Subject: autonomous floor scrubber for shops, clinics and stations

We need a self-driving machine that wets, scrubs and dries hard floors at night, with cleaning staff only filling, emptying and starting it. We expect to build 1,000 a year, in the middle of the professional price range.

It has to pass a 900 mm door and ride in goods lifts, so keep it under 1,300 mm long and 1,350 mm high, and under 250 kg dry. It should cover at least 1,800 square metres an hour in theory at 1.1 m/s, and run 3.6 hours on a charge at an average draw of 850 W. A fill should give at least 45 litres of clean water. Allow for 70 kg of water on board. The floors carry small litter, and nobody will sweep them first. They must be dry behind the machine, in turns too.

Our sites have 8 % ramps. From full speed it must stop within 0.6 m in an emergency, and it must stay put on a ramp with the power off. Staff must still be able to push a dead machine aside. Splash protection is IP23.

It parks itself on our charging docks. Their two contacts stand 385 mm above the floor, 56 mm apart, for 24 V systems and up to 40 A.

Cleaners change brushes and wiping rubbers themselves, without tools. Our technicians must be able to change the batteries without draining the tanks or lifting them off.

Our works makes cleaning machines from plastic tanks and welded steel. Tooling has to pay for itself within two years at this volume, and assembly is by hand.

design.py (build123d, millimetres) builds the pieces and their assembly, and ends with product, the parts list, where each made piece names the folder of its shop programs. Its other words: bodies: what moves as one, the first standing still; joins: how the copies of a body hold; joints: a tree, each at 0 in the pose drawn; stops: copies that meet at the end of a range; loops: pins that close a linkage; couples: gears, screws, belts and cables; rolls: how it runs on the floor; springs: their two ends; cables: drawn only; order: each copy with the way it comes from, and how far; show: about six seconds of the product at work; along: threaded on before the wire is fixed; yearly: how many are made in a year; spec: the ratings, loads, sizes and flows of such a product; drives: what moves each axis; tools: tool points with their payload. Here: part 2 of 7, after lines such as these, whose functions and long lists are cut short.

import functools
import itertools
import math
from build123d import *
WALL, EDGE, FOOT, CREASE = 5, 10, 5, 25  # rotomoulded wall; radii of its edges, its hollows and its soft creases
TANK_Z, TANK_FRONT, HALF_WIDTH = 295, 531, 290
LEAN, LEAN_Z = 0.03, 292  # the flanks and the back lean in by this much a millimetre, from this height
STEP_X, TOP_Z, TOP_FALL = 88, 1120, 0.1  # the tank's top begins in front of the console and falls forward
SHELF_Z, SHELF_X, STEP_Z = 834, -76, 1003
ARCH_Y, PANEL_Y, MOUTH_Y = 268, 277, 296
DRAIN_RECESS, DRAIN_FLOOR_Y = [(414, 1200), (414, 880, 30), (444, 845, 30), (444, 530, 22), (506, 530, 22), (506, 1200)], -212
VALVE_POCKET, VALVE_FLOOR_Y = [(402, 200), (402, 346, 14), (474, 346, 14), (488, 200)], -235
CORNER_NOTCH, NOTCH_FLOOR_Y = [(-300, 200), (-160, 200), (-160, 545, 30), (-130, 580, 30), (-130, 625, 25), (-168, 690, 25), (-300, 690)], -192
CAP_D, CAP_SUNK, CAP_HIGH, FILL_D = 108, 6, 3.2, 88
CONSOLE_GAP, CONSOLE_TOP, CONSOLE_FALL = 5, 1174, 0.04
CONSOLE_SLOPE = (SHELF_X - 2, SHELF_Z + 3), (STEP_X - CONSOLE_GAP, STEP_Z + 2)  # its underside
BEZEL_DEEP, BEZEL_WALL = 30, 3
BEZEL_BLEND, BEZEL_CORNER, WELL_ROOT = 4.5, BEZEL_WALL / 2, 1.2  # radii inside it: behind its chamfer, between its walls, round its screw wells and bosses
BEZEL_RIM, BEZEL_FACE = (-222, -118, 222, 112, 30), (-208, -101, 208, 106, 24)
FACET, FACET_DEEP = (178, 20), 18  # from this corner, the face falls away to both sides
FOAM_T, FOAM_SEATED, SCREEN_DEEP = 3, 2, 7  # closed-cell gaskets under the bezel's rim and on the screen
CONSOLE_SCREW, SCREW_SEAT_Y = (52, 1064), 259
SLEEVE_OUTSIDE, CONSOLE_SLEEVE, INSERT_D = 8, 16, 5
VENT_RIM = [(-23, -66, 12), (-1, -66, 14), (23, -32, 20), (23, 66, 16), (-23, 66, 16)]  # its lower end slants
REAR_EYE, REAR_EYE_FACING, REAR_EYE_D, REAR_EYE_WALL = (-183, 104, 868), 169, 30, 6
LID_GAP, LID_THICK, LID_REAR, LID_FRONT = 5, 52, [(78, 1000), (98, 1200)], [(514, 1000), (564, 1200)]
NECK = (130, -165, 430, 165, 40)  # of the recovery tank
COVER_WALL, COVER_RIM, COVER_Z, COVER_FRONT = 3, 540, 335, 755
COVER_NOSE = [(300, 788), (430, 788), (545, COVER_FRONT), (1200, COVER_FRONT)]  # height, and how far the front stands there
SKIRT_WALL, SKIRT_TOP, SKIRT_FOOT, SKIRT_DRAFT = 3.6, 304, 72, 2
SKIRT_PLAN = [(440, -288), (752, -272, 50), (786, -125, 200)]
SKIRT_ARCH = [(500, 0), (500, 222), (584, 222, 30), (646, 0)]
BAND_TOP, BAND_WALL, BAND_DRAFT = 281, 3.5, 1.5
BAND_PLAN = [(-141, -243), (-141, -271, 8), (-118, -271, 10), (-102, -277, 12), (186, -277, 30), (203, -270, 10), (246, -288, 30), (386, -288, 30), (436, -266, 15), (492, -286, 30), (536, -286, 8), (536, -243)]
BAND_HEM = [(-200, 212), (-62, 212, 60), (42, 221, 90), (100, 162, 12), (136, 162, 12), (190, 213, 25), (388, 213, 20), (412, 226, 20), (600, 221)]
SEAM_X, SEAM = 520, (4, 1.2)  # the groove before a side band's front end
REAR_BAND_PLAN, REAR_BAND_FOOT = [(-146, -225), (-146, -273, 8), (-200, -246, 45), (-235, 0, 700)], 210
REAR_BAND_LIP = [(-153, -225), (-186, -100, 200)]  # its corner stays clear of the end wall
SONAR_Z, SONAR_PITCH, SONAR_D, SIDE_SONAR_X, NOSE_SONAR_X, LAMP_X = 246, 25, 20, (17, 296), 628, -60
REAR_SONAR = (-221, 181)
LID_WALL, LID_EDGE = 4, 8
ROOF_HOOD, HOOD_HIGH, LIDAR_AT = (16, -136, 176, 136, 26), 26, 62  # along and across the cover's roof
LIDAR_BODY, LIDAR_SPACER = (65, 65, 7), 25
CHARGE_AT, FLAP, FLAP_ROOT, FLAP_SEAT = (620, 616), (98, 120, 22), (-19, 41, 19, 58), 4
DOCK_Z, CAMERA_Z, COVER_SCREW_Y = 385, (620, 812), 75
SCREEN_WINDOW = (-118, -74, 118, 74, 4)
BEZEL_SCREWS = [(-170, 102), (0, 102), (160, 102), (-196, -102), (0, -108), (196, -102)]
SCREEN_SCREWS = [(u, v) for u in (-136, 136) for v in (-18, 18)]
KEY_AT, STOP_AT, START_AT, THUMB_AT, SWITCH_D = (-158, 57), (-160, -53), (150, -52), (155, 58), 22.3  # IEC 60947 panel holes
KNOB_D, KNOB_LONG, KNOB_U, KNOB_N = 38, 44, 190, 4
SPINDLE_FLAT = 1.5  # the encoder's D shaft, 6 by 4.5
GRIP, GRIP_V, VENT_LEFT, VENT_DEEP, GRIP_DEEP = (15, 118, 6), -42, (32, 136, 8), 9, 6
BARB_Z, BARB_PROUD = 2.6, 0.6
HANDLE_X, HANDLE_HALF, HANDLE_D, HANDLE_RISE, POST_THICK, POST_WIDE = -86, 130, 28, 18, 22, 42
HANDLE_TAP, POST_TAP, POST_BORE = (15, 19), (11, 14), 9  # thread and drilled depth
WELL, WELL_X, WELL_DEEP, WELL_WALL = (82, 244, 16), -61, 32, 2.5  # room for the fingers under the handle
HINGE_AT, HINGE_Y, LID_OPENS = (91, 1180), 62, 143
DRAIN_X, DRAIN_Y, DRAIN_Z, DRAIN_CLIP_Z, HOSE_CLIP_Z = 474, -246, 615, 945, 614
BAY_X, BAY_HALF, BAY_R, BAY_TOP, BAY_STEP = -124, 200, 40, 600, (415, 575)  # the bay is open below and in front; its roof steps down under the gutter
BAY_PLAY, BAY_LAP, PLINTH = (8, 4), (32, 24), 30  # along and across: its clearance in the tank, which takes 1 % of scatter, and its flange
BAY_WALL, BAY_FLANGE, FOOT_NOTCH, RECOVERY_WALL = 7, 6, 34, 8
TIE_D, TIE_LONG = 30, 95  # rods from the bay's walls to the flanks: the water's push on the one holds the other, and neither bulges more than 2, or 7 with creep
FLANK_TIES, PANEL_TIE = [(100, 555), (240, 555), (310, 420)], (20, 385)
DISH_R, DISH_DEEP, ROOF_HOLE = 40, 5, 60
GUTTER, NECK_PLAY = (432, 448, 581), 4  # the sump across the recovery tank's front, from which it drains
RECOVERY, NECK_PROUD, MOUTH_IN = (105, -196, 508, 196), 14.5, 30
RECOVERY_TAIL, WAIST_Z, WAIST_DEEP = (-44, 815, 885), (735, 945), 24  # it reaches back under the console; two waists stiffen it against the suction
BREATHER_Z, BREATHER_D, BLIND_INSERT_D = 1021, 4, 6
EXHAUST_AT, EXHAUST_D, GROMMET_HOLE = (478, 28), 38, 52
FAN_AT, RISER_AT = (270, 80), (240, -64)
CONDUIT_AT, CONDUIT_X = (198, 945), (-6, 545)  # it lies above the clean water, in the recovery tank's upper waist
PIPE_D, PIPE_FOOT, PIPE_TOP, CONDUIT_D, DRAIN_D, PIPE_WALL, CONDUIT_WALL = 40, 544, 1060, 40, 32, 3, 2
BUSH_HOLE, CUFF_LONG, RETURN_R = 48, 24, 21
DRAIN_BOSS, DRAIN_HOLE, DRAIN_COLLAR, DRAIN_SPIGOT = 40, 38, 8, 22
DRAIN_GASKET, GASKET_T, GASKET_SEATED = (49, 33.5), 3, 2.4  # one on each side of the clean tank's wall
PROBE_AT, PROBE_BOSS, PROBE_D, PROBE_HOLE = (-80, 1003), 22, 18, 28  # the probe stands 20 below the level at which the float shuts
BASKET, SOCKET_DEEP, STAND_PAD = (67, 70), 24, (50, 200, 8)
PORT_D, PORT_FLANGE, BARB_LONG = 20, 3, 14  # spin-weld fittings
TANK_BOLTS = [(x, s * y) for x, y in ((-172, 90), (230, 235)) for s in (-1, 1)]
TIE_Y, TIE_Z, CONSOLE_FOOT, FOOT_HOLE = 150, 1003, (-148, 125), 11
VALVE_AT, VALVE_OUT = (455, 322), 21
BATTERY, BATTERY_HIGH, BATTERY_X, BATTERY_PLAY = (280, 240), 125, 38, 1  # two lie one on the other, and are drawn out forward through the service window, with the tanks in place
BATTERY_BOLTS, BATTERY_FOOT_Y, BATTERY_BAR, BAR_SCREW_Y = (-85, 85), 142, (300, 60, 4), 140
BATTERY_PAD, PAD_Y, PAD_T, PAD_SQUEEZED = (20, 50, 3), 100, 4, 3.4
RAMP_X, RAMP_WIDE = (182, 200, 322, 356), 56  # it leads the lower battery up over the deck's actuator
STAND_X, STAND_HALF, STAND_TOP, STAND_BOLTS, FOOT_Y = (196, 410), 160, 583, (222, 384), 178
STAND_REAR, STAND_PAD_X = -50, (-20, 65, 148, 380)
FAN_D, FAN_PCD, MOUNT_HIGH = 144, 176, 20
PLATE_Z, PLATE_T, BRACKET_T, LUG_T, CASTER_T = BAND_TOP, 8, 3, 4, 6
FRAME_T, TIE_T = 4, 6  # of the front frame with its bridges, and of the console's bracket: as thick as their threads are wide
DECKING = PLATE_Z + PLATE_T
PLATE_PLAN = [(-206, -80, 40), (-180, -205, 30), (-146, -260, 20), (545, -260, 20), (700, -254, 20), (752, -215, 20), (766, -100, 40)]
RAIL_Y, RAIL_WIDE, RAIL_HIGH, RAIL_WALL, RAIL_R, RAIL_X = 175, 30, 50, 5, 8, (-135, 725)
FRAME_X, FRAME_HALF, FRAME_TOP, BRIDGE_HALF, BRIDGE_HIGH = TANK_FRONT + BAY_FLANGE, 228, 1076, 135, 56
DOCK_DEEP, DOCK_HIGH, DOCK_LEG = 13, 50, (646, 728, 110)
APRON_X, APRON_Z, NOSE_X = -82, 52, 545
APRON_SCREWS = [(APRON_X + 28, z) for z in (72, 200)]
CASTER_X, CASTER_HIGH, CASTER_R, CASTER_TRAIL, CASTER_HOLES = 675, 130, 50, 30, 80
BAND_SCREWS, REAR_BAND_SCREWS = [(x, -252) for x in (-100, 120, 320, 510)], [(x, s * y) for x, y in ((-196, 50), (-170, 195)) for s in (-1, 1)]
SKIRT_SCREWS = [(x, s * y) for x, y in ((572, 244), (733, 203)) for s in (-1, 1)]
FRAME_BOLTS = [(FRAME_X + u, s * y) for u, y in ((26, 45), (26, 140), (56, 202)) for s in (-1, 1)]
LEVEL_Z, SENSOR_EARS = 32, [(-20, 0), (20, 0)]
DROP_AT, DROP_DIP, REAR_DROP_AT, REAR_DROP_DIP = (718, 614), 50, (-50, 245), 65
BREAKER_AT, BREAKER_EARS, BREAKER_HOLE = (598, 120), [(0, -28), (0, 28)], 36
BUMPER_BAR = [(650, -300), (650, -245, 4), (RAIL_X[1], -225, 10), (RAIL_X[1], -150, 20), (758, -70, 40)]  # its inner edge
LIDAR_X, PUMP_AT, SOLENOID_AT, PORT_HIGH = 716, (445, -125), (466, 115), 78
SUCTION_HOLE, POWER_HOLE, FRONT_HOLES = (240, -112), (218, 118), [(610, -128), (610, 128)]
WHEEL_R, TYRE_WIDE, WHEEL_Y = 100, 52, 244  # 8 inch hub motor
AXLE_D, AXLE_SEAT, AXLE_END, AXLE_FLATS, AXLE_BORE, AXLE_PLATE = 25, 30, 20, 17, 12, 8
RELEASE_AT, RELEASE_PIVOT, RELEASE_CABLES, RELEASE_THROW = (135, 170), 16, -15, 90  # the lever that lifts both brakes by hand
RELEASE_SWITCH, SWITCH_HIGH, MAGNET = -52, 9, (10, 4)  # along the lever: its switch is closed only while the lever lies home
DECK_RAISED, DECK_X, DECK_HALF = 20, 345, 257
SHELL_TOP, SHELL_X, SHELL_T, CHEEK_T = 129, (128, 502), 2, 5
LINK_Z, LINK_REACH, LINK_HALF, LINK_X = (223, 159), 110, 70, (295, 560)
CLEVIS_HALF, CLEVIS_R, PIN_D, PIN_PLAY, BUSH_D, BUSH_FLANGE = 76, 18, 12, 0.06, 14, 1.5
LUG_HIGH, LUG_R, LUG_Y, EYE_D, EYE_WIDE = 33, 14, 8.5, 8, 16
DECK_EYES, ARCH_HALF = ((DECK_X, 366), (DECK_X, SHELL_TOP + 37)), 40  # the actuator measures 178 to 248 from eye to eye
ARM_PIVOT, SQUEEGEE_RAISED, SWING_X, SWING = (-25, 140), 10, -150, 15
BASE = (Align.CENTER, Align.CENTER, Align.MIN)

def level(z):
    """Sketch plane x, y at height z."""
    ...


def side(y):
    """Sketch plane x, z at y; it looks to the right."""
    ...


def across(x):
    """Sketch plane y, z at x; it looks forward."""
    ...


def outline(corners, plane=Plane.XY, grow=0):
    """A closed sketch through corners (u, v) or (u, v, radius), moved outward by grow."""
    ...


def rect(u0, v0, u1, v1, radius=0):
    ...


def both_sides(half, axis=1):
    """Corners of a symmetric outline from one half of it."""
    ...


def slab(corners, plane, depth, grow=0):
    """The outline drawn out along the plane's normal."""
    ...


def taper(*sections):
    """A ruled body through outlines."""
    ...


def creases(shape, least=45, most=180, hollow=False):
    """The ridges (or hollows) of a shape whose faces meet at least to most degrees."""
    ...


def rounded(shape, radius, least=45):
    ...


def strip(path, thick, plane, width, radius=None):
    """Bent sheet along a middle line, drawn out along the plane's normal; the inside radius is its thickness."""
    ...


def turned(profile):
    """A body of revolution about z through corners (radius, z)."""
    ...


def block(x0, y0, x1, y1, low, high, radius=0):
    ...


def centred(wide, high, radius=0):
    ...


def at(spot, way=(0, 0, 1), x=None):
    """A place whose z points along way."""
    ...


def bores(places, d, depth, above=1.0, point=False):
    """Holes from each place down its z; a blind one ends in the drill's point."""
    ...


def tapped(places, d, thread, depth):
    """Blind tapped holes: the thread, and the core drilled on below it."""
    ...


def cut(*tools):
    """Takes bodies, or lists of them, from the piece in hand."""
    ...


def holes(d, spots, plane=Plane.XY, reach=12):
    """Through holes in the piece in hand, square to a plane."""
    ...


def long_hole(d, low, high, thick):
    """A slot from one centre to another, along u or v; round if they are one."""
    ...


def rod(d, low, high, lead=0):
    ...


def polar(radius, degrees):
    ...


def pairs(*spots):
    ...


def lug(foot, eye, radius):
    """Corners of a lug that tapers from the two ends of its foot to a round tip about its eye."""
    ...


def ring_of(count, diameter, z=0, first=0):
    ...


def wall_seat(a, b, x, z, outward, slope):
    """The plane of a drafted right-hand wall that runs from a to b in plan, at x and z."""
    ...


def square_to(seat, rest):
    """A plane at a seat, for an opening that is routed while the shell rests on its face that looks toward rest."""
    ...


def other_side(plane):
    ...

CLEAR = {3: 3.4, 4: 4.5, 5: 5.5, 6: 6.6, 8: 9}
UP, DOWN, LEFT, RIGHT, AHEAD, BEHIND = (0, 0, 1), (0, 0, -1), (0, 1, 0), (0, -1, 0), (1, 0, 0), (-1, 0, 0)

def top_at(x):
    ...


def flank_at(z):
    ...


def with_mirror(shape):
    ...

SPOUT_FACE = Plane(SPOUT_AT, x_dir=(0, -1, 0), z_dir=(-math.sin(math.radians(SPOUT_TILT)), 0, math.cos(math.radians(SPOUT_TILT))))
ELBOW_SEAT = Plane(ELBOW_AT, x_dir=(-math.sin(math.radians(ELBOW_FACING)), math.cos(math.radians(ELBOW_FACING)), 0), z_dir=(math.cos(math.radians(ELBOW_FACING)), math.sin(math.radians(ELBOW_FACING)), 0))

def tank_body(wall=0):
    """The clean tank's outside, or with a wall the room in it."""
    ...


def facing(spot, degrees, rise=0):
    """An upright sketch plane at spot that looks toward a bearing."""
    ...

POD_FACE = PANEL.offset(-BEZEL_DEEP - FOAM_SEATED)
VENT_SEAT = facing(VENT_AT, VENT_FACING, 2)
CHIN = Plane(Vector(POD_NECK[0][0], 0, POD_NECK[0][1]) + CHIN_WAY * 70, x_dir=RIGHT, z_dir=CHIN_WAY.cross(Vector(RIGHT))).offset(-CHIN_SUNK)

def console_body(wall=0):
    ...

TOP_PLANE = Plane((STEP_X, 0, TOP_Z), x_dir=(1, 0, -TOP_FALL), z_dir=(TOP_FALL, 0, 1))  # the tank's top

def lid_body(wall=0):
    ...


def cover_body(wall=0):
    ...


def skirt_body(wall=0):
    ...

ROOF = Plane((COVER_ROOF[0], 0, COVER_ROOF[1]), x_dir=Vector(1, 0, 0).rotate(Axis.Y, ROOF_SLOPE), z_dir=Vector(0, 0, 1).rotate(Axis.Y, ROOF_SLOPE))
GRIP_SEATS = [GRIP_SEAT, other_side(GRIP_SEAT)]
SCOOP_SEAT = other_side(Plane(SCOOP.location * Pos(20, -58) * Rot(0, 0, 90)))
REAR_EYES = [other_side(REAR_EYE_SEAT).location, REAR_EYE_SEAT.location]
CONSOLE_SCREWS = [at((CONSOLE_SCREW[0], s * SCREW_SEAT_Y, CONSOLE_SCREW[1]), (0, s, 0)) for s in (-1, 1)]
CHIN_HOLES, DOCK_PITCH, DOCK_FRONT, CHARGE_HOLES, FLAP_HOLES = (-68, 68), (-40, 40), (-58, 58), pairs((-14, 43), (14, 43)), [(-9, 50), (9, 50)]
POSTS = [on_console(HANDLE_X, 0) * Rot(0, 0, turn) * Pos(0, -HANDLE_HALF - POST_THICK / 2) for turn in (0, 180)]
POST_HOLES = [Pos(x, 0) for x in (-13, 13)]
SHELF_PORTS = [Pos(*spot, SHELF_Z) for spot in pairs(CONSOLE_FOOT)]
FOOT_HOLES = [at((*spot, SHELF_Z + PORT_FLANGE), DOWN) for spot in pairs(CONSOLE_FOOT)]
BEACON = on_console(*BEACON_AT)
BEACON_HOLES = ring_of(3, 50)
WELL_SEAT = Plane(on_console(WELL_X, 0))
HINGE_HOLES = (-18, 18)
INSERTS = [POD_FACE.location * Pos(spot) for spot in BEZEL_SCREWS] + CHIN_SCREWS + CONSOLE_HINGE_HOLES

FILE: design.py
LID_BACK = Plane((LID_REAR[0][0], 0, LID_REAR[0][1]), x_dir=RIGHT, z_dir=-TOP_PLANE.x_dir).location * Pos(0, 154)
LID_HINGE_HOLES = [LID_BACK * Pos(s * HINGE_Y + y, 0) for s in (1, -1) for y in HINGE_HOLES]
FLOOR_PORTS = [at((x, y, TANK_Z), DOWN) for x, y in TANK_BOLTS]
STEP_PORTS = [at((STEP_X, y, CONSOLE_SCREW[1]), BEHIND) for y in (-TIE_Y, TIE_Y)]
FRONT_PORTS = [at((TANK_FRONT, y, TIE_Z), AHEAD) for y in (-TIE_Y, TIE_Y)]
BARB_PORTS = [ELBOW_SEAT.location, at((CORNER_NOTCH[1][0], -238, 322), BEHIND), at((VALVE_AT[0], VALVE_FLOOR_Y, VALVE_AT[1]), RIGHT)]
BREATHER = at((STEP_X, 0, BREATHER_Z), BEHIND)
DRAIN_PORT, DRAIN_SEAT = (at((DRAIN_X, y, DRAIN_Z), RIGHT) for y in (DRAIN_FLOOR_Y, RECOVERY[1]))
PROBE_PORT, PROBE_SEAT = (at((x, *PROBE_AT), AHEAD) for x in (TANK_FRONT, RECOVERY[2]))
SLOPE_WAY = Vector(STEP_X - SHELF_X, 0, STEP_Z - SHELF_Z).normalized()
CONDUIT_MOUTH = Vector(SHELF_X + (CONDUIT_AT[1] - SHELF_Z) * SLOPE_WAY.X / SLOPE_WAY.Z, *CONDUIT_AT)
HEEL, TOE = (Vector(x, CONDUIT_AT[0], z) for x, z in CONSOLE_SLOPE)
CONDUIT_SEAT = Plane(HEEL + (TOE - HEEL) * ((CONDUIT_AT[1] - HEEL.Z) / (TOE - HEEL).Z), x_dir=LEFT, z_dir=Vector(LEFT).cross(TOE - HEEL))  # in the console's underside
DRAIN_CLIP = at((DRAIN_X, DRAIN_FLOOR_Y, DRAIN_CLIP_Z), RIGHT)
HOSE_CLIP = at((CORNER_NOTCH[3][0], -232, HOSE_CLIP_Z - 10), BEHIND)
TIES = [place * Pos(0, 0, -WALL) for s in (-1, 1) for place in (*(at((x, s * flank_at(z), z), (0, s, LEAN)) for x, z in FLANK_TIES), at((PANEL_TIE[0], s * PANEL_Y, PANEL_TIE[1]), (0, s, 0)))]  # inside the flanks
TIE_HOLES = [tie * Pos(0, 0, BAY_HALF - abs(tie.position.Y)) for tie in TIES]
PIPES = [Pos(*FAN_AT), Pos(*RISER_AT)]
CAP_SEAT = SPOUT_FACE.offset(-CAP_SUNK)
CHARGE_SEAT = wall_seat((420, -1), (COVER_FRONT - 20, 18), *CHARGE_AT, flank_at(CHARGE_AT[1]) - 2.4, LEAN)
CHARGE_SOCKET = at((CHARGE_SEAT.origin.X, -FRAME_HALF, CHARGE_AT[1]), RIGHT)
FLAP_SCREWS = [CHARGE_SEAT.location * Pos(spot) for spot in FLAP_HOLES]
DOCK = at((COVER_NOSE[0][1] - COVER_WALL - DOCK_DEEP, 0, DOCK_Z), AHEAD)
ROOF_SCREWS, HOOD_SCREWS = pairs((90, 165)), pairs((27, 110), (154, 110))
COVER_SCREWS = ([at((COVER_FRONT, y, z), AHEAD) for z in CAMERA_Z for y in (-COVER_SCREW_Y, COVER_SCREW_Y)] + [DOCK * Pos(u, 0, DOCK_DEEP + COVER_WALL) for u in DOCK_FRONT]
                + [ROOF.location * Pos(spot) for spot in ROOF_SCREWS])
DOCK_HOLES = [DOCK * Pos(u, 0) for u in DOCK_PITCH]
SKIRT_SLOPE, BAND_SLOPE = math.tan(math.radians(SKIRT_DRAFT)), math.tan(math.radians(BAND_DRAFT))
skirt_seat = lambda k, x, z: wall_seat(SKIRT_PLAN[k], SKIRT_PLAN[k + 1], x, z, (SKIRT_TOP - z) * SKIRT_SLOPE - 6, SKIRT_SLOPE)
band_seat = lambda k, x: wall_seat(BAND_PLAN[k], BAND_PLAN[k + 1], x, SONAR_Z, (BAND_TOP - SONAR_Z) * BAND_SLOPE, BAND_SLOPE)
mirrored = lambda planes: [p.location for p in planes] + [other_side(p).location for p in planes]
NOSE_SONARS = mirrored([skirt_seat(0, NOSE_SONAR_X, SONAR_Z), skirt_seat(1, 769, SONAR_Z)])
BUMPER_Z = 88
BUMPER_HOLES = mirrored([skirt_seat(0, 675, BUMPER_Z), skirt_seat(1, 774, BUMPER_Z)])
SIDE_SONARS = mirrored([band_seat(3, SIDE_SONAR_X[0]), band_seat(6, SIDE_SONAR_X[1])])
LAMPS = mirrored([band_seat(3, LAMP_X)])
REAR_SONARS = [facing((REAR_SONAR[0], s * REAR_SONAR[1], SONAR_Z), 180, BAND_DRAFT).location for s in (-1, 1)]
barrels = lambda sonars: [place * Pos(u * SONAR_PITCH / 2, 0) for place in sonars for u in (-1, 1)]
POD_OPENING, CHIN_OPENING, BRACKET_OPENING = rect(-182, -88, 182, 88, 12), centred(116, 30, 6), rect(-246, 1038, 246, 1090, 6)
CHARGE_OPENING, CAMERA_WINDOW, DOCK_WINDOW, CONDUIT_WINDOW = centred(46, 66, 6), centred(74, 20, 6), centred(100, 36, 6), centred(50, 76, 20)
DROP_WINDOWS = [rect(s * 121 - 16, 560, s * 121 + 16, 586, 6) for s in (-1, 1)]
LIDAR_WINDOW = Pos(LIDAR_AT, 0) * outline(centred(*LIDAR_BODY), grow=3)
SKIRT_OPENING = both_sides([(500, -231), (612, -231, 10), (628, -256, 12), (696, -252, 14), (716, -150, 30), (756, -60, 20)])
BAY_CUT = square_to(Plane((BAY_X - BAY_PLAY[0], 0, TANK_Z + WALL / 2), x_dir=AHEAD, z_dir=DOWN), TOP_PLANE.z_dir)
BAY_MOUTH = BAY_HALF + BAY_PLAY[1]
BAY_OPENING = both_sides([(0, -BAY_MOUTH, BAY_R + BAY_PLAY[1]), (TANK_FRONT - BAY_X + 30, -BAY_MOUTH, 8)])
BAY_DOOR = both_sides([(-BAY_MOUTH, TANK_Z - 20, 8), (-BAY_MOUTH, BAY_STEP[1] + BAY_PLAY[1], 18)], 0)
GRIP_CUTS = [square_to(seat, (0, -seat.z_dir.Y, LEAN)) for seat in GRIP_SEATS]
CHARGE_CUT = square_to(CHARGE_SEAT, other_side(CHARGE_SEAT).z_dir)
ARCH_CUT = square_to(Plane((SKIRT_ARCH[2][0], -278, SKIRT_ARCH[2][1]), x_dir=AHEAD, z_dir=RIGHT), other_side(skirt_seat(0, NOSE_SONAR_X, SONAR_Z)).z_dir)
ARCH_CORNERS = [(x - SKIRT_ARCH[2][0], z - SKIRT_ARCH[2][1], *r) for x, z, *r in SKIRT_ARCH]


@functools.cache
def make_clean_tank():
    with BuildPart() as tank:
        add(tank_body() - tank_body(WALL))
        cut(slab(rect(*NECK), level(1060), 80, NECK_PLAY))
        cut(slab(BAY_OPENING, BAY_CUT.offset(-90), 180), slab(BAY_DOOR, across(TANK_FRONT - 30), 40))  # a mould of two halves leaves no bay, so it is welded in
        cut(bores([CAP_SEAT.location], FILL_D, 7) + bores(FLOOR_PORTS + STEP_PORTS + FRONT_PORTS + SHELF_PORTS + BARB_PORTS, PORT_D, 7))
        cut(bores([DRAIN_PORT], DRAIN_HOLE, 7) + bores([PROBE_PORT], PROBE_HOLE, 7) + bores([at((TANK_FRONT, *CONDUIT_AT), AHEAD)], CONDUIT_D, TANK_FRONT - CONDUIT_X[0]))
        cut(bores([DRAIN_CLIP, HOSE_CLIP], BLIND_INSERT_D, 7) + bores([BREATHER], BREATHER_D, 7))
    return tank.part


def bay_body(wall=0):
    """A box on an L-shaped plinth, whose face becomes the flange that laps the tank's floor and front."""
    (step, low), foot, front, rear, half = BAY_STEP, TANK_Z - PLINTH, TANK_FRONT + PLINTH, BAY_X - BAY_LAP[0], BAY_HALF + BAY_LAP[1]
    plan = lambda x, y, radius: slab(both_sides([(x, -y, radius), (700, -y)]), level(200), 500, -wall)
    box = slab([(-200, foot + 15 - wall), (front - 15 + wall, foot + 15 - wall), (front - 15 + wall, low), (step + BAY_TOP - low, low, 20), (step, BAY_TOP, 20), (-200, BAY_TOP)], side(300), 600, -wall) & plan(BAY_X, BAY_HALF, BAY_R)
    top = low + BAY_LAP[1]
    plinth = slab([(-200, foot), (front, foot, 12), (front, top, 8), (TANK_FRONT, top, 8), (TANK_FRONT, TANK_Z, 18), (-200, TANK_Z)], side(300), 600, -wall) & plan(rear, half, BAY_R + BAY_LAP[1])
    dish = turned([(0, -wall), (DISH_R + 4 + wall / 4, -wall, 8 + wall), (DISH_R + 4 + wall / 4 + 4 * DISH_DEEP, 2 * DISH_DEEP - wall), (0, 2 * DISH_DEEP - wall)])
    with BuildPart() as bay:
        add(box.fillet(14 - wall, creases(box).filter_by(lambda edge: edge.center().Z > TANK_Z and edge.center().X < TANK_FRONT)))
        add(rounded(plinth, BAY_WALL + 0.5 - wall))
        fillet(creases(bay.part, hollow=True), BAY_PLAY[1] - 0.2 + wall)
        cut([Pos(0, 0, BAY_TOP - DISH_DEEP) * place * dish for place in PIPES])
    return bay.part


@functools.cache
def make_battery_bay():
    with BuildPart() as bay:
        add(bay_body() - bay_body(BAY_WALL))
        add(block(-300, -300, FRAME_X, 300, DECKING, 700), mode=Mode.INTERSECT)
        cut(bores([Pos(0, 0, BAY_TOP - DISH_DEEP) * place for place in PIPES], ROOF_HOLE, 8))
        cut(bores(FLOOR_PORTS[2:], FOOT_NOTCH, 1, BAY_FLANGE + 1), bores(TIE_HOLES, TIE_D, BAY_WALL + 2, 2))
    return bay.part


def waist(z, rear, wall):
    _, y0, x1, y1 = RECOVERY
    floor, mouth = 9 + 0.41 * wall, 11 + WAIST_DEEP + 0.41 * wall
    ring = lambda height, inset: outline(rect(rear + inset, y0 + inset, x1 - inset, y1 - inset, 14), level(z + height), -wall)
    return block(-200, -300, 600, 300, z - mouth, z + mouth) - taper(ring(-mouth, -2), ring(-floor, WAIST_DEEP), ring(floor, WAIST_DEEP), ring(mouth, -2))


def recovery_body(wall=0):
    (x0, y0, x1, y1), (tail, knee, shoulder) = RECOVERY, RECOVERY_TAIL
    profile = [(tail, BAY_TOP), (GUTTER[0], BAY_TOP), GUTTER[1:], (x1, GUTTER[2]), (x1, 1030), (460, top_at(460) - 28), (x0, top_at(x0) - 28), (x0, shoulder), (tail, knee)]
    neck = slab(rect(*NECK), level(1000), 200, -wall).split(TOP_PLANE.offset(NECK_PROUD - wall), Keep.BOTTOM)
    with BuildPart() as tank:
        extrude(outline(profile, side(y1 - wall), -wall), y1 - y0 - 2 * wall)
        fillet(creases(tank.part, 20, hollow=True), 30 + wall)
        fillet(creases(tank.part, 20), EDGE - wall)
        cut(waist(WAIST_Z[0], tail, wall), waist(WAIST_Z[1], x0, wall))
        fillet(creases(tank.part, 20, hollow=True), FOOT + wall)
        fillet(creases(tank.part, 20), EDGE - wall)
        add(neck.fillet(EDGE - wall, neck.faces().sort_by(Axis.Z)[-1].edges()))
        fillet(creases(tank.part, hollow=True), FOOT + wall)
    return tank.part


@functools.cache
def make_recovery_tank():  # 70 L below the float, of which 0.3 L stay in the gutter
    with BuildPart() as tank:
        add(recovery_body() - recovery_body(RECOVERY_WALL))
        cut(slab(rect(*NECK), level(1080), 80, -MOUTH_IN))
        cut(bores([at((*spot, BAY_TOP), DOWN) for spot in (FAN_AT, RISER_AT)], BUSH_HOLE, RECOVERY_WALL + 2))
        cut(bores([DRAIN_SEAT], DRAIN_BOSS, RECOVERY_WALL + 4), bores([PROBE_SEAT], PROBE_BOSS, RECOVERY_WALL + 2))
    return tank.part


@functools.cache
def make_lid():
    with BuildPart() as lid:
        add(lid_body() - lid_body(LID_WALL))
        cut(bores(LID_HINGE_HOLES, INSERT_D, 6))
    return lid.part


@functools.cache
def make_console_housing():
    window = lambda corners, plane, depth=7: slab(corners, plane.offset(6), -depth - 6)
    with BuildPart() as console:
        add(console_body() - console_body(WALL))
        cut([window(POD_OPENING, POD_FACE), window(CHIN_OPENING, CHIN), window(BRACKET_OPENING, across(STEP_X - CONSOLE_GAP), WALL + 0.2)])
        cut([window(VENT_RIM, VENT_SEAT, 12), window(centred(*VENT_LEFT), SCOOP_SEAT), *(window(centred(*GRIP), seat, 8) for seat in GRIP_CUTS)])
        cut(bores(REAR_EYES, REAR_EYE_D, 9, 3) + bores(CONSOLE_SCREWS, SLEEVE_OUTSIDE + 0.2, 7) + bores(INSERTS, INSERT_D, 7) + bores([post * hole for post in POSTS for hole in POST_HOLES], CLEAR[5], 7) + bores(FOOT_HOLES, FOOT_HOLE, 7))
        cut(bores([BEACON], 12, 7) + bores([BEACON * hole for hole in BEACON_HOLES], CLEAR[4], 7))
        cut(window(CONDUIT_WINDOW, CONDUIT_SEAT), window(centred(*WELL), WELL_SEAT))
    return console.part


@functools.cache
def make_front_cover():
    with BuildPart() as cover:
        add(cover_body() - cover_body(COVER_WALL))
        add(slab(rect(COVER_RIM, COVER_Z, 900, 1200), side(400), 800), mode=Mode.INTERSECT)
        cut([slab(CHARGE_OPENING, CHARGE_CUT.offset(8), -18), *(slab(CAMERA_WINDOW, facing((COVER_FRONT + 1, 0, z), 0), -6) for z in CAMERA_Z)])
        cut([slab(window, across(COVER_FRONT + 1), -7) for window in DROP_WINDOWS], slab(DOCK_WINDOW, Plane(DOCK).offset(DOCK_DEEP - 1), 5), ROOF.location * Pos(0, 0, 1) * Solid.extrude(LIDAR_WINDOW, (0, 0, -5)))
        cut(bores(COVER_SCREWS + FLAP_SCREWS + [ROOF.location * Pos(spot) for spot in HOOD_SCREWS], CLEAR[4], 5))
    return cover.part


@functools.cache
def make_front_skirt():
    with BuildPart() as skirt:
        add(skirt_body() - skirt_body(SKIRT_WALL))
        add(slab(rect(COVER_RIM, SKIRT_FOOT, 900, 400), side(400), 800), mode=Mode.INTERSECT)
        cut([*with_mirror(slab(ARCH_CORNERS, ARCH_CUT.offset(20), -40)), slab(SKIRT_OPENING, level(SKIRT_TOP - 6), 10)])
        cut(bores(barrels(NOSE_SONARS), SONAR_D, 5) + bores(BUMPER_HOLES + [Pos(*spot, SKIRT_TOP) for spot in SKIRT_SCREWS], CLEAR[5], 5))
    return skirt.part


def band_body(plan, foot, wall=0):
    """A band's drafted outside, or with a wall the room in it."""
    with BuildPart() as band:
        add(taper(*(outline(plan, level(z), (BAND_TOP - z) * BAND_SLOPE - wall) for z in (foot, BAND_TOP - wall))))
        fillet(band.edges().group_by(Axis.Z)[-1], 6 - wall)
    return band.part


def drafted(plan, slope=0.06):
    """All that lies within a plan, widening downward: the open back of a band."""
    return taper(*(outline(plan, level(z), (BAND_TOP - z) * slope) for z in (100, BAND_TOP + 5)))


def side_band_body(wall=0):
    plan = [(BAND_PLAN[0][0], -200, 8), *BAND_PLAN[1:-1], (BAND_PLAN[-1][0], -200, 8)]
    return band_body(plan, 140 - wall, wall)


SIDE_BAND_KEEP = rect(-200, -400, 600, BAND_PLAN[0][1])
HEM = [*BAND_HEM, (600, 100), (-200, 100)]


@functools.cache
def side_band_moulding():
    with BuildPart() as band:
        add(side_band_body() - side_band_body(BAND_WALL))
        add(drafted(SIDE_BAND_KEEP), mode=Mode.INTERSECT)
        cut(slab(HEM, side(0), 400), bores([Pos(*spot, BAND_TOP) for spot in BAND_SCREWS], CLEAR[4], 5))
        wide, deep = SEAM
        cut(band_seat(-3, SEAM_X).location * slab(both_sides([(1 - wide / 2, -deep), (-wide / 2 - 1, deep)], 0), side(60), 120))
    return band.part


def side_band():
    with BuildPart() as band:
        add(side_band_moulding())
        cut(bores(barrels(SIDE_SONARS[:2]) + LAMPS[:1], SONAR_D, 5))
    return band.part


VALVE_DROP = Pos(VALVE_AT[0], VALVE_FLOOR_Y - VALVE_OUT, BAND_TOP)


@functools.cache
def make_right_band():
    with BuildPart() as band:
        add(side_band())
        cut(bores([VALVE_DROP], 16, 5))
    return band.part


@functools.cache
def make_left_band():
    return mirror(side_band(), Plane.XZ)


def rear_band_body(wall=0):  # the sonars' pods run down to the hem, so that the band leaves its mould
    x, y = REAR_SONAR
    plan = [(x + 30, y - 75), (x + 1, y - 33, 25), (x + 1, y + 33, 14), (x + 40, y + 56), (x + 60, y)]
    pod = taper(*(outline(plan, level(z), (BAND_TOP - z) * BAND_SLOPE - wall) for z in (REAR_BAND_FOOT - wall, BAND_TOP - 14 - wall)))
    with BuildPart() as band:
        add(band_body(both_sides([(REAR_BAND_PLAN[1][0], -1, 0), *REAR_BAND_PLAN[1:]])[1:-1], REAR_BAND_FOOT - wall, wall))
        add(with_mirror(pod.fillet(8 - wall, pod.edges().group_by(Axis.Z)[-1].filter_by(lambda edge: edge.center().X < x + 30))))
        fillet(creases(band.part, 5, hollow=True), FOOT + wall)
    return band.part


REAR_BAND_KEEP = both_sides([(-100, -400), (-100, -236), *REAR_BAND_LIP])[1:-1] + [(-100, 400), (-400, 400), (-400, -400), (-100, -400)]


def rear_band_moulding():
    with BuildPart() as band:
        add(rear_band_body() - rear_band_body(BAND_WALL))
        add(drafted(REAR_BAND_KEEP), mode=Mode.INTERSECT)
        cut(bores([Pos(*spot, BAND_TOP) for spot in REAR_BAND_SCREWS], CLEAR[4], 5))
    return band.part


def make_rear_band():
    with BuildPart() as band:
        add(rear_band_moulding())
        cut(bores(barrels(REAR_SONARS), SONAR_D, 5))
    return band.part


# ---------------------------------------------------------------- small mouldings
def bezel_blank(wall):
    """About the middle of its face, z out of the screen."""
    return taper(outline(rect(*BEZEL_RIM), level(-BEZEL_DEEP - wall / 3), -wall), outline(rect(*BEZEL_RIM), level(-18 - wall / 3), -0.6 - wall), outline(rect(*BEZEL_FACE), level(-wall), -wall / 2))


def bezel_hollows(wall):
    """The two facets, the knob's notch and, inside, the lip round the screen."""
    trough = [(THUMB_AT[1] - 33, 6), (THUMB_AT[1] - 29, -22, 24), (THUMB_AT[1] + 29, -22, 24), (THUMB_AT[1] + 33, 6)]
    notch = slab(trough, across(KNOB_U - 12), 70, wall).split(Plane((KNOB_U - 5 - wall, 0, 0), z_dir=(1, 0, 0.05)), Keep.TOP)
    lip = taper(outline(rect(*SCREEN_WINDOW), level(1), 2.5 + wall), outline(rect(*SCREEN_WINDOW), level(FOAM_SEATED - SCREEN_DEEP), wall))
    facet = taper(*(outline(rect(FACET[0] + 2.7 * deep, -150, 280, FACET[1] - deep, 14), level(-deep - wall), wall / 4) for deep in (-1, FACET_DEEP)))
    return [facet, facet.mirror(Plane.YZ), notch] + ([lip] if wall else [])


def bezel_wells(wall):
    floor = BEZEL_WALL - BEZEL_DEEP - wall * 1.5
    return [Pos(spot) * turned([(0, 1), (7.5 + wall, 1), (6.5 + wall, floor, 0 if wall else BEZEL_CORNER), (0, floor)]) for spot in BEZEL_SCREWS]


def bezel_body(wall=0):
    with BuildPart() as bezel:
        add(bezel_blank(wall))
        cut(bezel_hollows(wall), bezel_wells(wall))
    return bezel.part


def bezel_room():
    """The room behind its walls, with each corner rounded."""
    corners = lambda shape: creases(shape, 18).filter_by(lambda edge: edge.bounding_box().max.Z > -BEZEL_DEEP)
    with BuildPart() as room:
        add(bezel_blank(BEZEL_WALL))
        fillet(corners(room.part), BEZEL_BLEND)
        for hollows, radius in ((bezel_hollows(BEZEL_WALL), BEZEL_CORNER), (bezel_wells(BEZEL_WALL), WELL_ROOT)):
            for hollow in hollows:
                cut(hollow)
                fillet(corners(room.part), radius)
    return room.part


STOP_BOSS, BOSS_HOLE = 9, 8.6  # the gasket is stretched over these bosses
BEZEL_HOLES = [(KEY_AT, SWITCH_D), (STOP_AT, SWITCH_D), (START_AT, SWITCH_D), (THUMB_AT, SWITCH_D)]


@functools.cache
def make_bezel():
    with BuildPart() as bezel:
        add(bezel_body() - bezel_room())
        add([Pos(spot) * turned([(0, -1), (4.5, -1), (4.2, -15), (1.65, -15), (1.5, -4), (0, -4)]) for spot in SCREEN_SCREWS])
        fillet(bezel.edges(Select.LAST).filter_by_position(Axis.Z, -BEZEL_WALL - 0.1, -BEZEL_WALL + 0.1), WELL_ROOT)
        cut(taper(outline(rect(*SCREEN_WINDOW), level(1), 2.5), outline(rect(*SCREEN_WINDOW), level(FOAM_SEATED - SCREEN_DEEP - 0.01))))
        cut([hole for spot, d in BEZEL_HOLES for hole in bores([Pos(spot)], d, 4)])
        add([Pos(*spot, -BEZEL_DEEP) * turned([(0, 1), (STOP_BOSS / 2 + 0.1, 1), (STOP_BOSS / 2, -FOAM_SEATED), (0, -FOAM_SEATED)]) for spot in BEZEL_SCREWS])  # these stop the squeeze on the gasket
        cut(bores([Pos(*spot, BEZEL_WALL - BEZEL_DEEP) for spot in BEZEL_SCREWS], 5, BEZEL_WALL + FOAM_SEATED + 1))
    return bezel.part


def grown(corners, by):
    (u0, v0, radius), _, (u1, v1, _), _ = corners
    return rect(u0 - by, v0 - by, u1 + by, v1 + by, radius + by)

GASKETS = {  # outline, window and thickness
    "bezel": (rect(*BEZEL_RIM), rect(-204, -92, 204, 92, 12), FOAM_T),
    "screen": (grown(rect(*SCREEN_WINDOW), 6), rect(*SCREEN_WINDOW), FOAM_T)}


def gasket(name, bosses=()):
    rim, window, thick = GASKETS[name]
    with BuildPart() as frame:
        extrude(outline(rim), thick)
        cut(slab(window, level(0), thick))
        holes(BOSS_HOLE, bosses)
    return frame.part


def make_bezel_gasket():
    return gasket("bezel", BEZEL_SCREWS)


def make_screen_gasket():
    return gasket("screen")


def hood_body(wall=0):
    with BuildPart() as hood:
        add(taper(outline(rect(*ROOF_HOOD), level(-wall / 3), -wall), outline(rect(*ROOF_HOOD), level(HOOD_HIGH - wall), -2.5 - wall)))
        fillet(hood.edges().group_by(Axis.Z)[-1], 12 - wall)
    return hood.part


LIDAR_SCREWS = [(LIDAR_AT + u, v) for u in (-22, 22) for v in (-22, 22)]


@functools.cache
def make_lidar_hood():
    with BuildPart() as hood:
        add(hood_body() - hood_body(3))
        add([Pos(spot) * turned([(0, HOOD_HIGH - 2), (4.1, HOOD_HIGH - 2), (3.8, 0), (1.7, 0), (1.4, HOOD_HIGH - 3), (0, HOOD_HIGH - 3)]) for spot in HOOD_SCREWS])
        cut(Pos(LIDAR_AT, 0) * taper(*(outline(centred(*LIDAR_BODY), level(z), grow) for z, grow in ((HOOD_HIGH - 4, 3), (HOOD_HIGH + 1, 3.2)))))
    return hood.part


def cap_hollows():
    """The two finger dishes, and the slot that cores out the bar between them."""
    plug, wall = FILL_D / 2 - 0.1, 2.5
    bar = lambda top, thin: slab(both_sides([(thin - 19, -30), (thin - 15.5, top)], 0), across(-60), 120)
    dishes = turned([(0, wall - 20), (plug - 1 - wall, wall - 20), (plug - 0.1 - wall, 6), (0, 6)]) - bar(7, 0)
    dishes = Compound([dish.fillet(2, dish.edges().filter_by(lambda edge: edge.center().Z < 5)) for dish in dishes.solids()])
    return dishes, bar(CAP_HIGH - wall, wall) & turned([(0, -21), (plug - wall, -21), (plug - 0.3 - wall, 5), (0, 5)])


def make_fill_cap():
    plug = FILL_D / 2 - 0.1
    with BuildPart() as cap:
        add(turned([(0, -20), (plug - 0.9, -20, 1.2), (plug - 0.3, -9), (plug + 0.6, -6.6), (plug + 0.6, -6.1), (plug - 0.1, -5.5), (plug, 0), (CAP_D / 2, 0), (CAP_D / 2 - 0.05, 2.6, 1.2), (plug + 2, CAP_HIGH), (0, CAP_HIGH)]))
        cut(*cap_hollows())
    return cap.part


@functools.cache
def make_speed_knob():
    r = KNOB_D / 2
    with BuildPart() as knob:
        add(turned([(0, KNOB_LONG), (r - 1, KNOB_LONG, 3), (r, 0), (r - 2.5, 0), (r - 3.5, KNOB_LONG - 2.5, 1), (5.6, KNOB_LONG - 2.5), (5.2, KNOB_LONG - 11), (2.85, KNOB_LONG - 11), (2.75, KNOB_LONG - 2.5), (0, KNOB_LONG - 2.5)]))
        add(slab([(SPINDLE_FLAT - 0.1, KNOB_LONG - 11), (4, KNOB_LONG - 11), (4, KNOB_LONG - 2), (SPINDLE_FLAT - 0.2, KNOB_LONG - 2)], side(3), 6))
    return knob.part


def push_in(rim, deep, ribs):
    """A ribbed cup that is pushed into an opening of the console; a barb all round bites the wall."""
    top = max(corner[1] for corner in rim)
    with BuildPart() as cup:
        add(taper(*(outline(rim, level(z), grow) for z, grow in ((0, -0.1), (0.6 - BARB_Z, 0), (-BARB_Z, BARB_PROUD), (-BARB_Z - 1.3, BARB_PROUD - 0.03), (-BARB_Z - 2.4, -0.05), (-deep, -0.2)))))
        cut(taper(outline(rim, level(1), -1.8), outline(rim, level(2 - deep), -2.4)))
        for u in ribs:
            add(taper(*(outline(rect(u - 1, 26 - top, u + 1, top - 9), level(z), grow) for z, grow in ((1 - deep, 0), (-3, -0.25)))))
    return cup.part


@functools.cache
def make_vent():
    return push_in(VENT_RIM, VENT_DEEP, (-9, 0, 9))


@functools.cache
def make_left_vent():
    return push_in(centred(*VENT_LEFT), GRIP_DEEP, (-5, 5))


@functools.cache
def make_grip():
    return push_in(centred(*GRIP), GRIP_DEEP, ())


@functools.cache
def make_charging_flap():
    """Two screws hold it by its top, about which it bends open; its plug closes the window in the cover."""
    with BuildPart() as flap:
        add(taper(outline(centred(*FLAP), level(0)), outline(centred(*FLAP), level(11), -1)))
        fillet(flap.edges().group_by(Axis.Z)[-1], 3)
        add(slab(centred(46, 52, 6), level(11), 1.5) - slab(centred(40, 46, 3), level(11), 2))
        extrude(outline(centred(*FLAP), level(-1), -4.6), 9, mode=Mode.SUBTRACT)
        add([slab(CHARGE_OPENING, level(-COVER_WALL), 9 + COVER_WALL, 0.5) - slab(CHARGE_OPENING, level(-4), 14, -2.5), block(*FLAP_ROOT, 0, 9, 6)])
        cut(slab(rect(*FLAP_ROOT, 6), level(FLAP_SEAT), 10, -3), bores([Pos(*spot, FLAP_SEAT) for spot in FLAP_HOLES], CLEAR[4], 5))
    return flap.part


def well_hollow():
    room = taper(outline(centred(*WELL), level(3), 0.5 - WELL_WALL), outline(centred(*WELL), level(WELL_WALL - WELL_DEEP), -0.9 - WELL_WALL))
    return room.fillet(8 - WELL_WALL, room.edges().group_by(Axis.Z)[0])


def make_handle_well():
    """A cup with a rim, pushed into the console's top; the console's mould cannot leave this hollow."""
    with BuildPart() as well:
        add([taper(outline(centred(*WELL), level(0), 0.4), outline(centred(*WELL), level(-WELL_DEEP), -1)), taper(outline(centred(*WELL), level(0), 4), outline(centred(*WELL), level(2), 3.9))])
        fillet(well.edges().group_by(Axis.Z)[0], 8)
        cut(well_hollow())
    return well.part


@functools.cache
def make_debris_basket():
    """It hangs on the mouth of the riser, whose return bend blows down into it, and is lifted out to be emptied."""
    (r, high), pipe = BASKET, PIPE_D / 2
    with BuildPart() as basket:
        add(turned([(pipe + 0.8, 0), (r - 4, 0, 4), (r, high), (r - 2.5, high), (r - 6.4, 2.5, 2), (pipe + 3.1, 2.5, 1), (pipe + 2.6, SOCKET_DEEP + 2.5, 2),
                    (pipe - PIPE_WALL, SOCKET_DEEP + 2.5), (pipe - PIPE_WALL, SOCKET_DEEP), (pipe + 0.2, SOCKET_DEEP), (pipe + 0.45, 1)]))
        cut(basket_slots())
    return basket.part


def basket_slots():
    return [place * slab(centred(28, 3.5, 1.5), level(0), 2.5) for place in ring_of(24, 84)]


# ---------------------------------------------------------------- pipes and brackets on the tanks
def pipe(outside, long, wall=PIPE_WALL):
    with BuildPart() as piece:
        with BuildSketch():
            Circle(outside / 2)
            Circle(outside / 2 - wall, mode=Mode.SUBTRACT)
        extrude(amount=long)
    return piece.part


def make_standpipe():
    return pipe(PIPE_D, PIPE_TOP - PIPE_FOOT)


def make_conduit():
    return pipe(CONDUIT_D, CONDUIT_X[1] - CONDUIT_X[0], CONDUIT_WALL)


def make_tank_tie():
    """Spun onto the flank through its hole in the bay, and welded round that hole."""
    with BuildPart() as tie:
        Cylinder(TIE_D / 2, TIE_LONG, align=BASE)
    return tie.part


def make_drain_gasket():
    outside, bore = DRAIN_GASKET
    return pipe(outside, GASKET_T, (outside - bore) / 2)


def make_console_bracket():
    x, y, z = STEP_X - PORT_FLANGE - TIE_T / 2, SCREW_SEAT_Y - CONSOLE_SLEEVE - TIE_T / 2, CONSOLE_SCREW[1]
    with BuildPart() as bracket:
        add(strip(both_sides([(CONSOLE_SCREW[0] - 9, -y), (x, -y)]), TIE_T, level(z - 22), 44))
        holes(CLEAR[8], pairs((z, TIE_Y)), Plane((x, 0, 0), x_dir=UP, z_dir=AHEAD))
        cut(bores(CONSOLE_SCREWS, 6, CONSOLE_SLEEVE + TIE_T + 1))
    return bracket.part


POST_PROFILE = lug([(-POST_WIDE / 2, 0), (POST_WIDE / 2, 0)], (0, HANDLE_RISE), HANDLE_D / 2 + 3)


def make_handle_post():
    with BuildPart() as post:
        extrude(outline(POST_PROFILE, side(POST_THICK / 2)), POST_THICK)
        holes(CLEAR[6], [(0, HANDLE_RISE)], side(0))
        cut(bores([at((0, -POST_THICK / 2, HANDLE_RISE), RIGHT)], 11, POST_BORE), tapped([hole * Rot(180, 0, 0) for hole in POST_HOLES], 5, *POST_TAP))
    return post.part


HANDLE_ENDS = [Pos(0, 0, HANDLE_HALF), Rot(180, 0, 0) * Pos(0, 0, HANDLE_HALF)]


def make_handle_bar():
    with BuildPart() as bar:
        Cylinder(HANDLE_D / 2, 2 * HANDLE_HALF)
        cut(tapped(HANDLE_ENDS, 6, *HANDLE_TAP))
    return bar.part


# ---------------------------------------------------------------- chassis, all
ACTUATOR_OPENING = rect(DECK_X - 26, -26, DECK_X + ARCH_HALF, 64, 6)
VALVE_NOTCH = rect(VALVE_AT[0] - 14, -290, VALVE_AT[0] + 14, VALVE_FLOOR_Y - 7, 8)
BATTERY_FEET, STAND_FEET = pairs(*((BATTERY_X + u, BATTERY_FOOT_Y) for u in BATTERY_BOLTS)), pairs(*((x, FOOT_Y) for x in STAND_BOLTS))
PUMP_FEET, SOLENOID_FEET, LIDAR_FEET = [(-36, 80), (36, 80)], [(-38, -22), (-38, 22)], [(0, -38), (0, 38)]
shifted = lambda origin, spots: [(origin[0] + u, origin[1] + v) for u, v in spots]
drop_ears = lambda spot, dip: shifted(spot, [polar(u, 90 - dip) for u, _ in SENSOR_EARS])


def make_chassis_plate():
    with BuildPart() as plate:
        extrude(outline(both_sides(PLATE_PLAN)), PLATE_T)
        cut([slab(window, level(0), PLATE_T) for window in (ACTUATOR_OPENING, VALVE_NOTCH)])
        holes(64, [SUCTION_HOLE, POWER_HOLE])
        holes(48, [*FRONT_HOLES, EXHAUST_AT])
        holes(24, [PUMP_AT, SOLENOID_AT])
        holes(CLEAR[8], TANK_BOLTS)
        holes(6, BATTERY_FEET + STAND_FEET + FRAME_BOLTS)
        holes(5, SKIRT_SCREWS + shifted(PUMP_AT, PUMP_FEET))
        holes(4, pairs(*BAND_SCREWS) + REAR_BAND_SCREWS + shifted(SOLENOID_AT, SOLENOID_FEET) + shifted((LIDAR_X, 0), LIDAR_FEET))
    return plate.part


def make_rail():
    with BuildPart() as rail:
        extrude(outline(centred(RAIL_WIDE, RAIL_HIGH, RAIL_R), across(0)), RAIL_X[1] - RAIL_X[0])
        cut(slab(centred(RAIL_WIDE, RAIL_HIGH, RAIL_R), across(0), RAIL_X[1] - RAIL_X[0], -RAIL_WALL))
    return rail.part


def make_axle_bracket():
    """About the wheel's axis; the hole's flats take the motor's torque."""
    top, foot = PLATE_Z - WHEEL_R, APRON_Z - WHEEL_R
    with BuildPart() as bracket:
        extrude(outline([(APRON_X, top), (APRON_X, foot, 6), (40, foot, 30), (80, top)]), AXLE_PLATE)
        cut(rod(AXLE_END + 0.4, 0, AXLE_PLATE) & block(-AXLE_FLATS / 2 - 0.15, -20, AXLE_FLATS / 2 + 0.15, 20, 0, AXLE_PLATE))
        holes(20, [(ARM_PIVOT[0], ARM_PIVOT[1] - WHEEL_R)])
        holes(6, shifted((0, -WHEEL_R), APRON_SCREWS))
        holes(4, shifted((0, -WHEEL_R), drop_ears(REAR_DROP_AT, 180 - REAR_DROP_DIP)))
    return bracket.part


def make_rear_apron():
    """Ties the axle brackets together; the squeegee's arm and hose pass through it."""
    x, y, top = APRON_X + LUG_T / 2, RAIL_Y + RAIL_WIDE / 2 - LUG_T / 2, PLATE_Z - RAIL_HIGH - 2
    with BuildPart() as apron:
        add(strip(both_sides([(APRON_X + 42, -y), (x, -y)]), LUG_T, level(APRON_Z), top - APRON_Z))
        cut(slab(rect(-140, 108, 86, top + 20, 12), across(APRON_X), LUG_T))
        holes(CLEAR[6], APRON_SCREWS, side(0), 200)
        holes(4, shifted(RELEASE_AT, SENSOR_EARS + shifted((0, RELEASE_SWITCH), SENSOR_EARS)), across(APRON_X))
        holes(14, shifted(RELEASE_AT, [(0, RELEASE_CABLES), (0, RELEASE_SWITCH)]), across(APRON_X))
    return apron.part


def make_nose_plate():
    with BuildPart() as plate:
        extrude(outline([(NOSE_X, PLATE_Z), (NOSE_X, APRON_Z, 20), (RAIL_X[1], APRON_Z, 20), (RAIL_X[1], PLATE_Z)]), LUG_T)
        holes(PIN_D + 4, [(LINK_X[1], LINK_Z[0])])  # the way in for the link's pin
    return plate.part


def make_breaker_plate():
    """The left nose plate, which carries the battery's isolator."""
    with BuildPart() as plate:
        add(make_nose_plate())
        holes(BREAKER_HOLE, [BREAKER_AT])
        holes(CLEAR[4], shifted(BREAKER_AT, BREAKER_EARS))
    return plate.part


def make_bumper_bar():
    """Inside the foot of the skirt, so that the safety edge presses against steel."""
    with BuildPart() as bar:
        extrude(outline(both_sides(SKIRT_PLAN), grow=(SKIRT_TOP - SKIRT_FOOT - PLATE_T) * SKIRT_SLOPE - 6 - SKIRT_WALL - 0.3), PLATE_T)
        cut(slab(both_sides([(400, -300), *BUMPER_BAR]), level(0), PLATE_T))
    return bar.part


CASTER_BOLTS = pairs((-CASTER_HOLES / 2, CASTER_HOLES / 2), (CASTER_HOLES / 2, CASTER_HOLES / 2))


def make_caster_bracket():
    with BuildPart() as bracket:
        add(strip(both_sides([(-88, PLATE_Z - CASTER_HIGH), (-88, CASTER_T / 2)], 0), CASTER_T, across(-55), 110, 8))
        holes(CLEAR[8], CASTER_BOLTS)
    return bracket.part


def clevis(top):
    """About its pin."""
    y = CLEVIS_HALF - LUG_T / 2
    with BuildPart() as piece:
        add(strip(both_sides([(-y, -CLEVIS_R), (-y, top - LUG_T / 2)], 0), LUG_T, across(-CLEVIS_R), 2 * CLEVIS_R))
        add(slab(both_sides([(-CLEVIS_R, top), (-CLEVIS_R, -CLEVIS_R, CLEVIS_R)], 0), side(90), 180), mode=Mode.INTERSECT)
        holes(PIN_D + 0.3, [(0, 0)], side(0), 90)
    return piece.part


def make_lift_clevis():
    return clevis(PLATE_Z - LINK_Z[0])


def make_deck_clevis():
    return clevis(LINK_Z[1] - SHELL_TOP)


def flat_lug(corners, bore, slot=(0, 0), thick=LUG_T):
    """A lug about its eye, which may be drawn out to a slot toward -u or -v."""
    with BuildPart() as piece:
        extrude(outline(corners), thick)
        cut(long_hole(bore, slot, (0, 0), thick))
    return piece.part


def make_arm_hanger():
    top = PLATE_Z - ARM_PIVOT[1]
    return flat_lug(lug([(-45, top), (45, top)], (0, 0), CLEVIS_R), PIN_D + 0.3)


def make_actuator_lug():
    return flat_lug(lug([(LUG_R + 1, -LUG_HIGH), (-LUG_R - 1, -LUG_HIGH)], (0, 0), LUG_R), EYE_D + 0.25)


def make_actuator_arch():
    foot = DECKING - DECK_EYES[0][1]
    return flat_lug(both_sides([(-26, -14, 5), (-ARCH_HALF, foot), (-ARCH_HALF - 26, foot), (-42, -4, 10), (-16, LUG_R, 14)], 0), EYE_D + 0.25)


BAR_SEAT = BATTERY[0] / 2 + PAD_SQUEEZED


def make_battery_bracket():
    """Guides the batteries at one side and from above; its two tabs take the bars."""
    t = BRACKET_T
    x, y, top = BAR_SEAT - t / 2, BATTERY[1] / 2 + BATTERY_PLAY + t / 2, 2 * BATTERY_HIGH + BATTERY_PLAY + t / 2
    with BuildPart() as bracket:
        add(strip([(y - 18, top), (y, top), (y, t / 2), (BATTERY_FOOT_Y + 11, t / 2)], t, across(-110), 220))
        add(strip(both_sides([(-x, BATTERY_BAR[0] / 2), (-x, y)], 0), t, level(BATTERY_HIGH - BATTERY_BAR[1] / 2), BATTERY_BAR[1]))
        holes(CLEAR[6], [(u, BATTERY_FOOT_Y) for u in BATTERY_BOLTS])
        holes(5, [(BAR_SCREW_Y, BATTERY_HIGH)], across(0), BAR_SEAT + 1)
        cut(slab(rect(-70, 45, 70, 2 * BATTERY_HIGH - 45, 20), side(y + t), 2 * t))
    return bracket.part


def make_battery_bar():
    """Across the ends of both batteries; the front one is taken off to change them."""
    long, high, thick = BATTERY_BAR
    with BuildPart() as bar:
        extrude(outline(centred(long, high, 6)), thick)
        holes(CLEAR[5], [(-BAR_SCREW_Y, 0), (BAR_SCREW_Y, 0)])
    return bar.part


def make_battery_ramp():
    low, high = DECKING + BRACKET_T / 2, DECK_EYES[0][1] + LUG_R + BRACKET_T / 2
    with BuildPart() as ramp:
        add(strip(list(zip(RAMP_X, (low, low, high, high))), BRACKET_T, side(RAMP_WIDE / 2), RAMP_WIDE))
    return ramp.part


def make_battery_pad():
    with BuildPart() as pad:
        extrude(outline(centred(*BATTERY_PAD)), PAD_T)
    return pad.part


FAN_MOUNTS = [Pos(*FAN_AT) * place for place in ring_of(3, FAN_PCD, first=30)]


def make_tank_stand():
    """Bears the roof of the bay under the whole recovery tank, and holds its floor down against the suction; the fan hangs under it."""
    y, t = STAND_HALF - 1.5 * BRACKET_T, BRACKET_T
    with BuildPart() as stand:
        add(strip(both_sides([(-y, STAND_TOP - 40), (-y, STAND_TOP - t / 2)], 0), t, across(STAND_REAR), STAND_X[1] - STAND_REAR))
        holes(BUSH_HOLE + 6, [FAN_AT, RISER_AT], level(STAND_TOP))
        holes(CLEAR[6], [mount.position for mount in FAN_MOUNTS], level(STAND_TOP))
    return stand.part


def make_stand_leg():
    """About the middle of the stand, on the chassis."""
    y, t, half, high = STAND_HALF - BRACKET_T / 2, BRACKET_T, (STAND_X[1] - STAND_X[0]) / 2, STAND_TOP - DECKING - 10
    with BuildPart() as leg:
        add(strip([(FOOT_Y + 11, t / 2), (y, t / 2), (y, high)], t, across(-half), 2 * half))
        cut(slab(rect(60 - half, 60, half - 60, high - 60, 25), side(y + t), 2 * t))
        holes(CLEAR[6], [(x - sum(STAND_X) / 2, FOOT_Y) for x in STAND_BOLTS])
        holes(3, shifted((0, LEVEL_Z), SENSOR_EARS), side(y))
    return leg.part


def make_stand_pad():
    with BuildPart() as pad:
        extrude(outline(centred(*STAND_PAD)), BAY_TOP - BAY_WALL - STAND_TOP)
    return pad.part


FRAME_FACE = across(FRAME_X + FRAME_T)
BRIDGE_SCREWS = [(s * (BRIDGE_HALF + 20), v) for s in (-1, 1) for v in (-16, 16)]
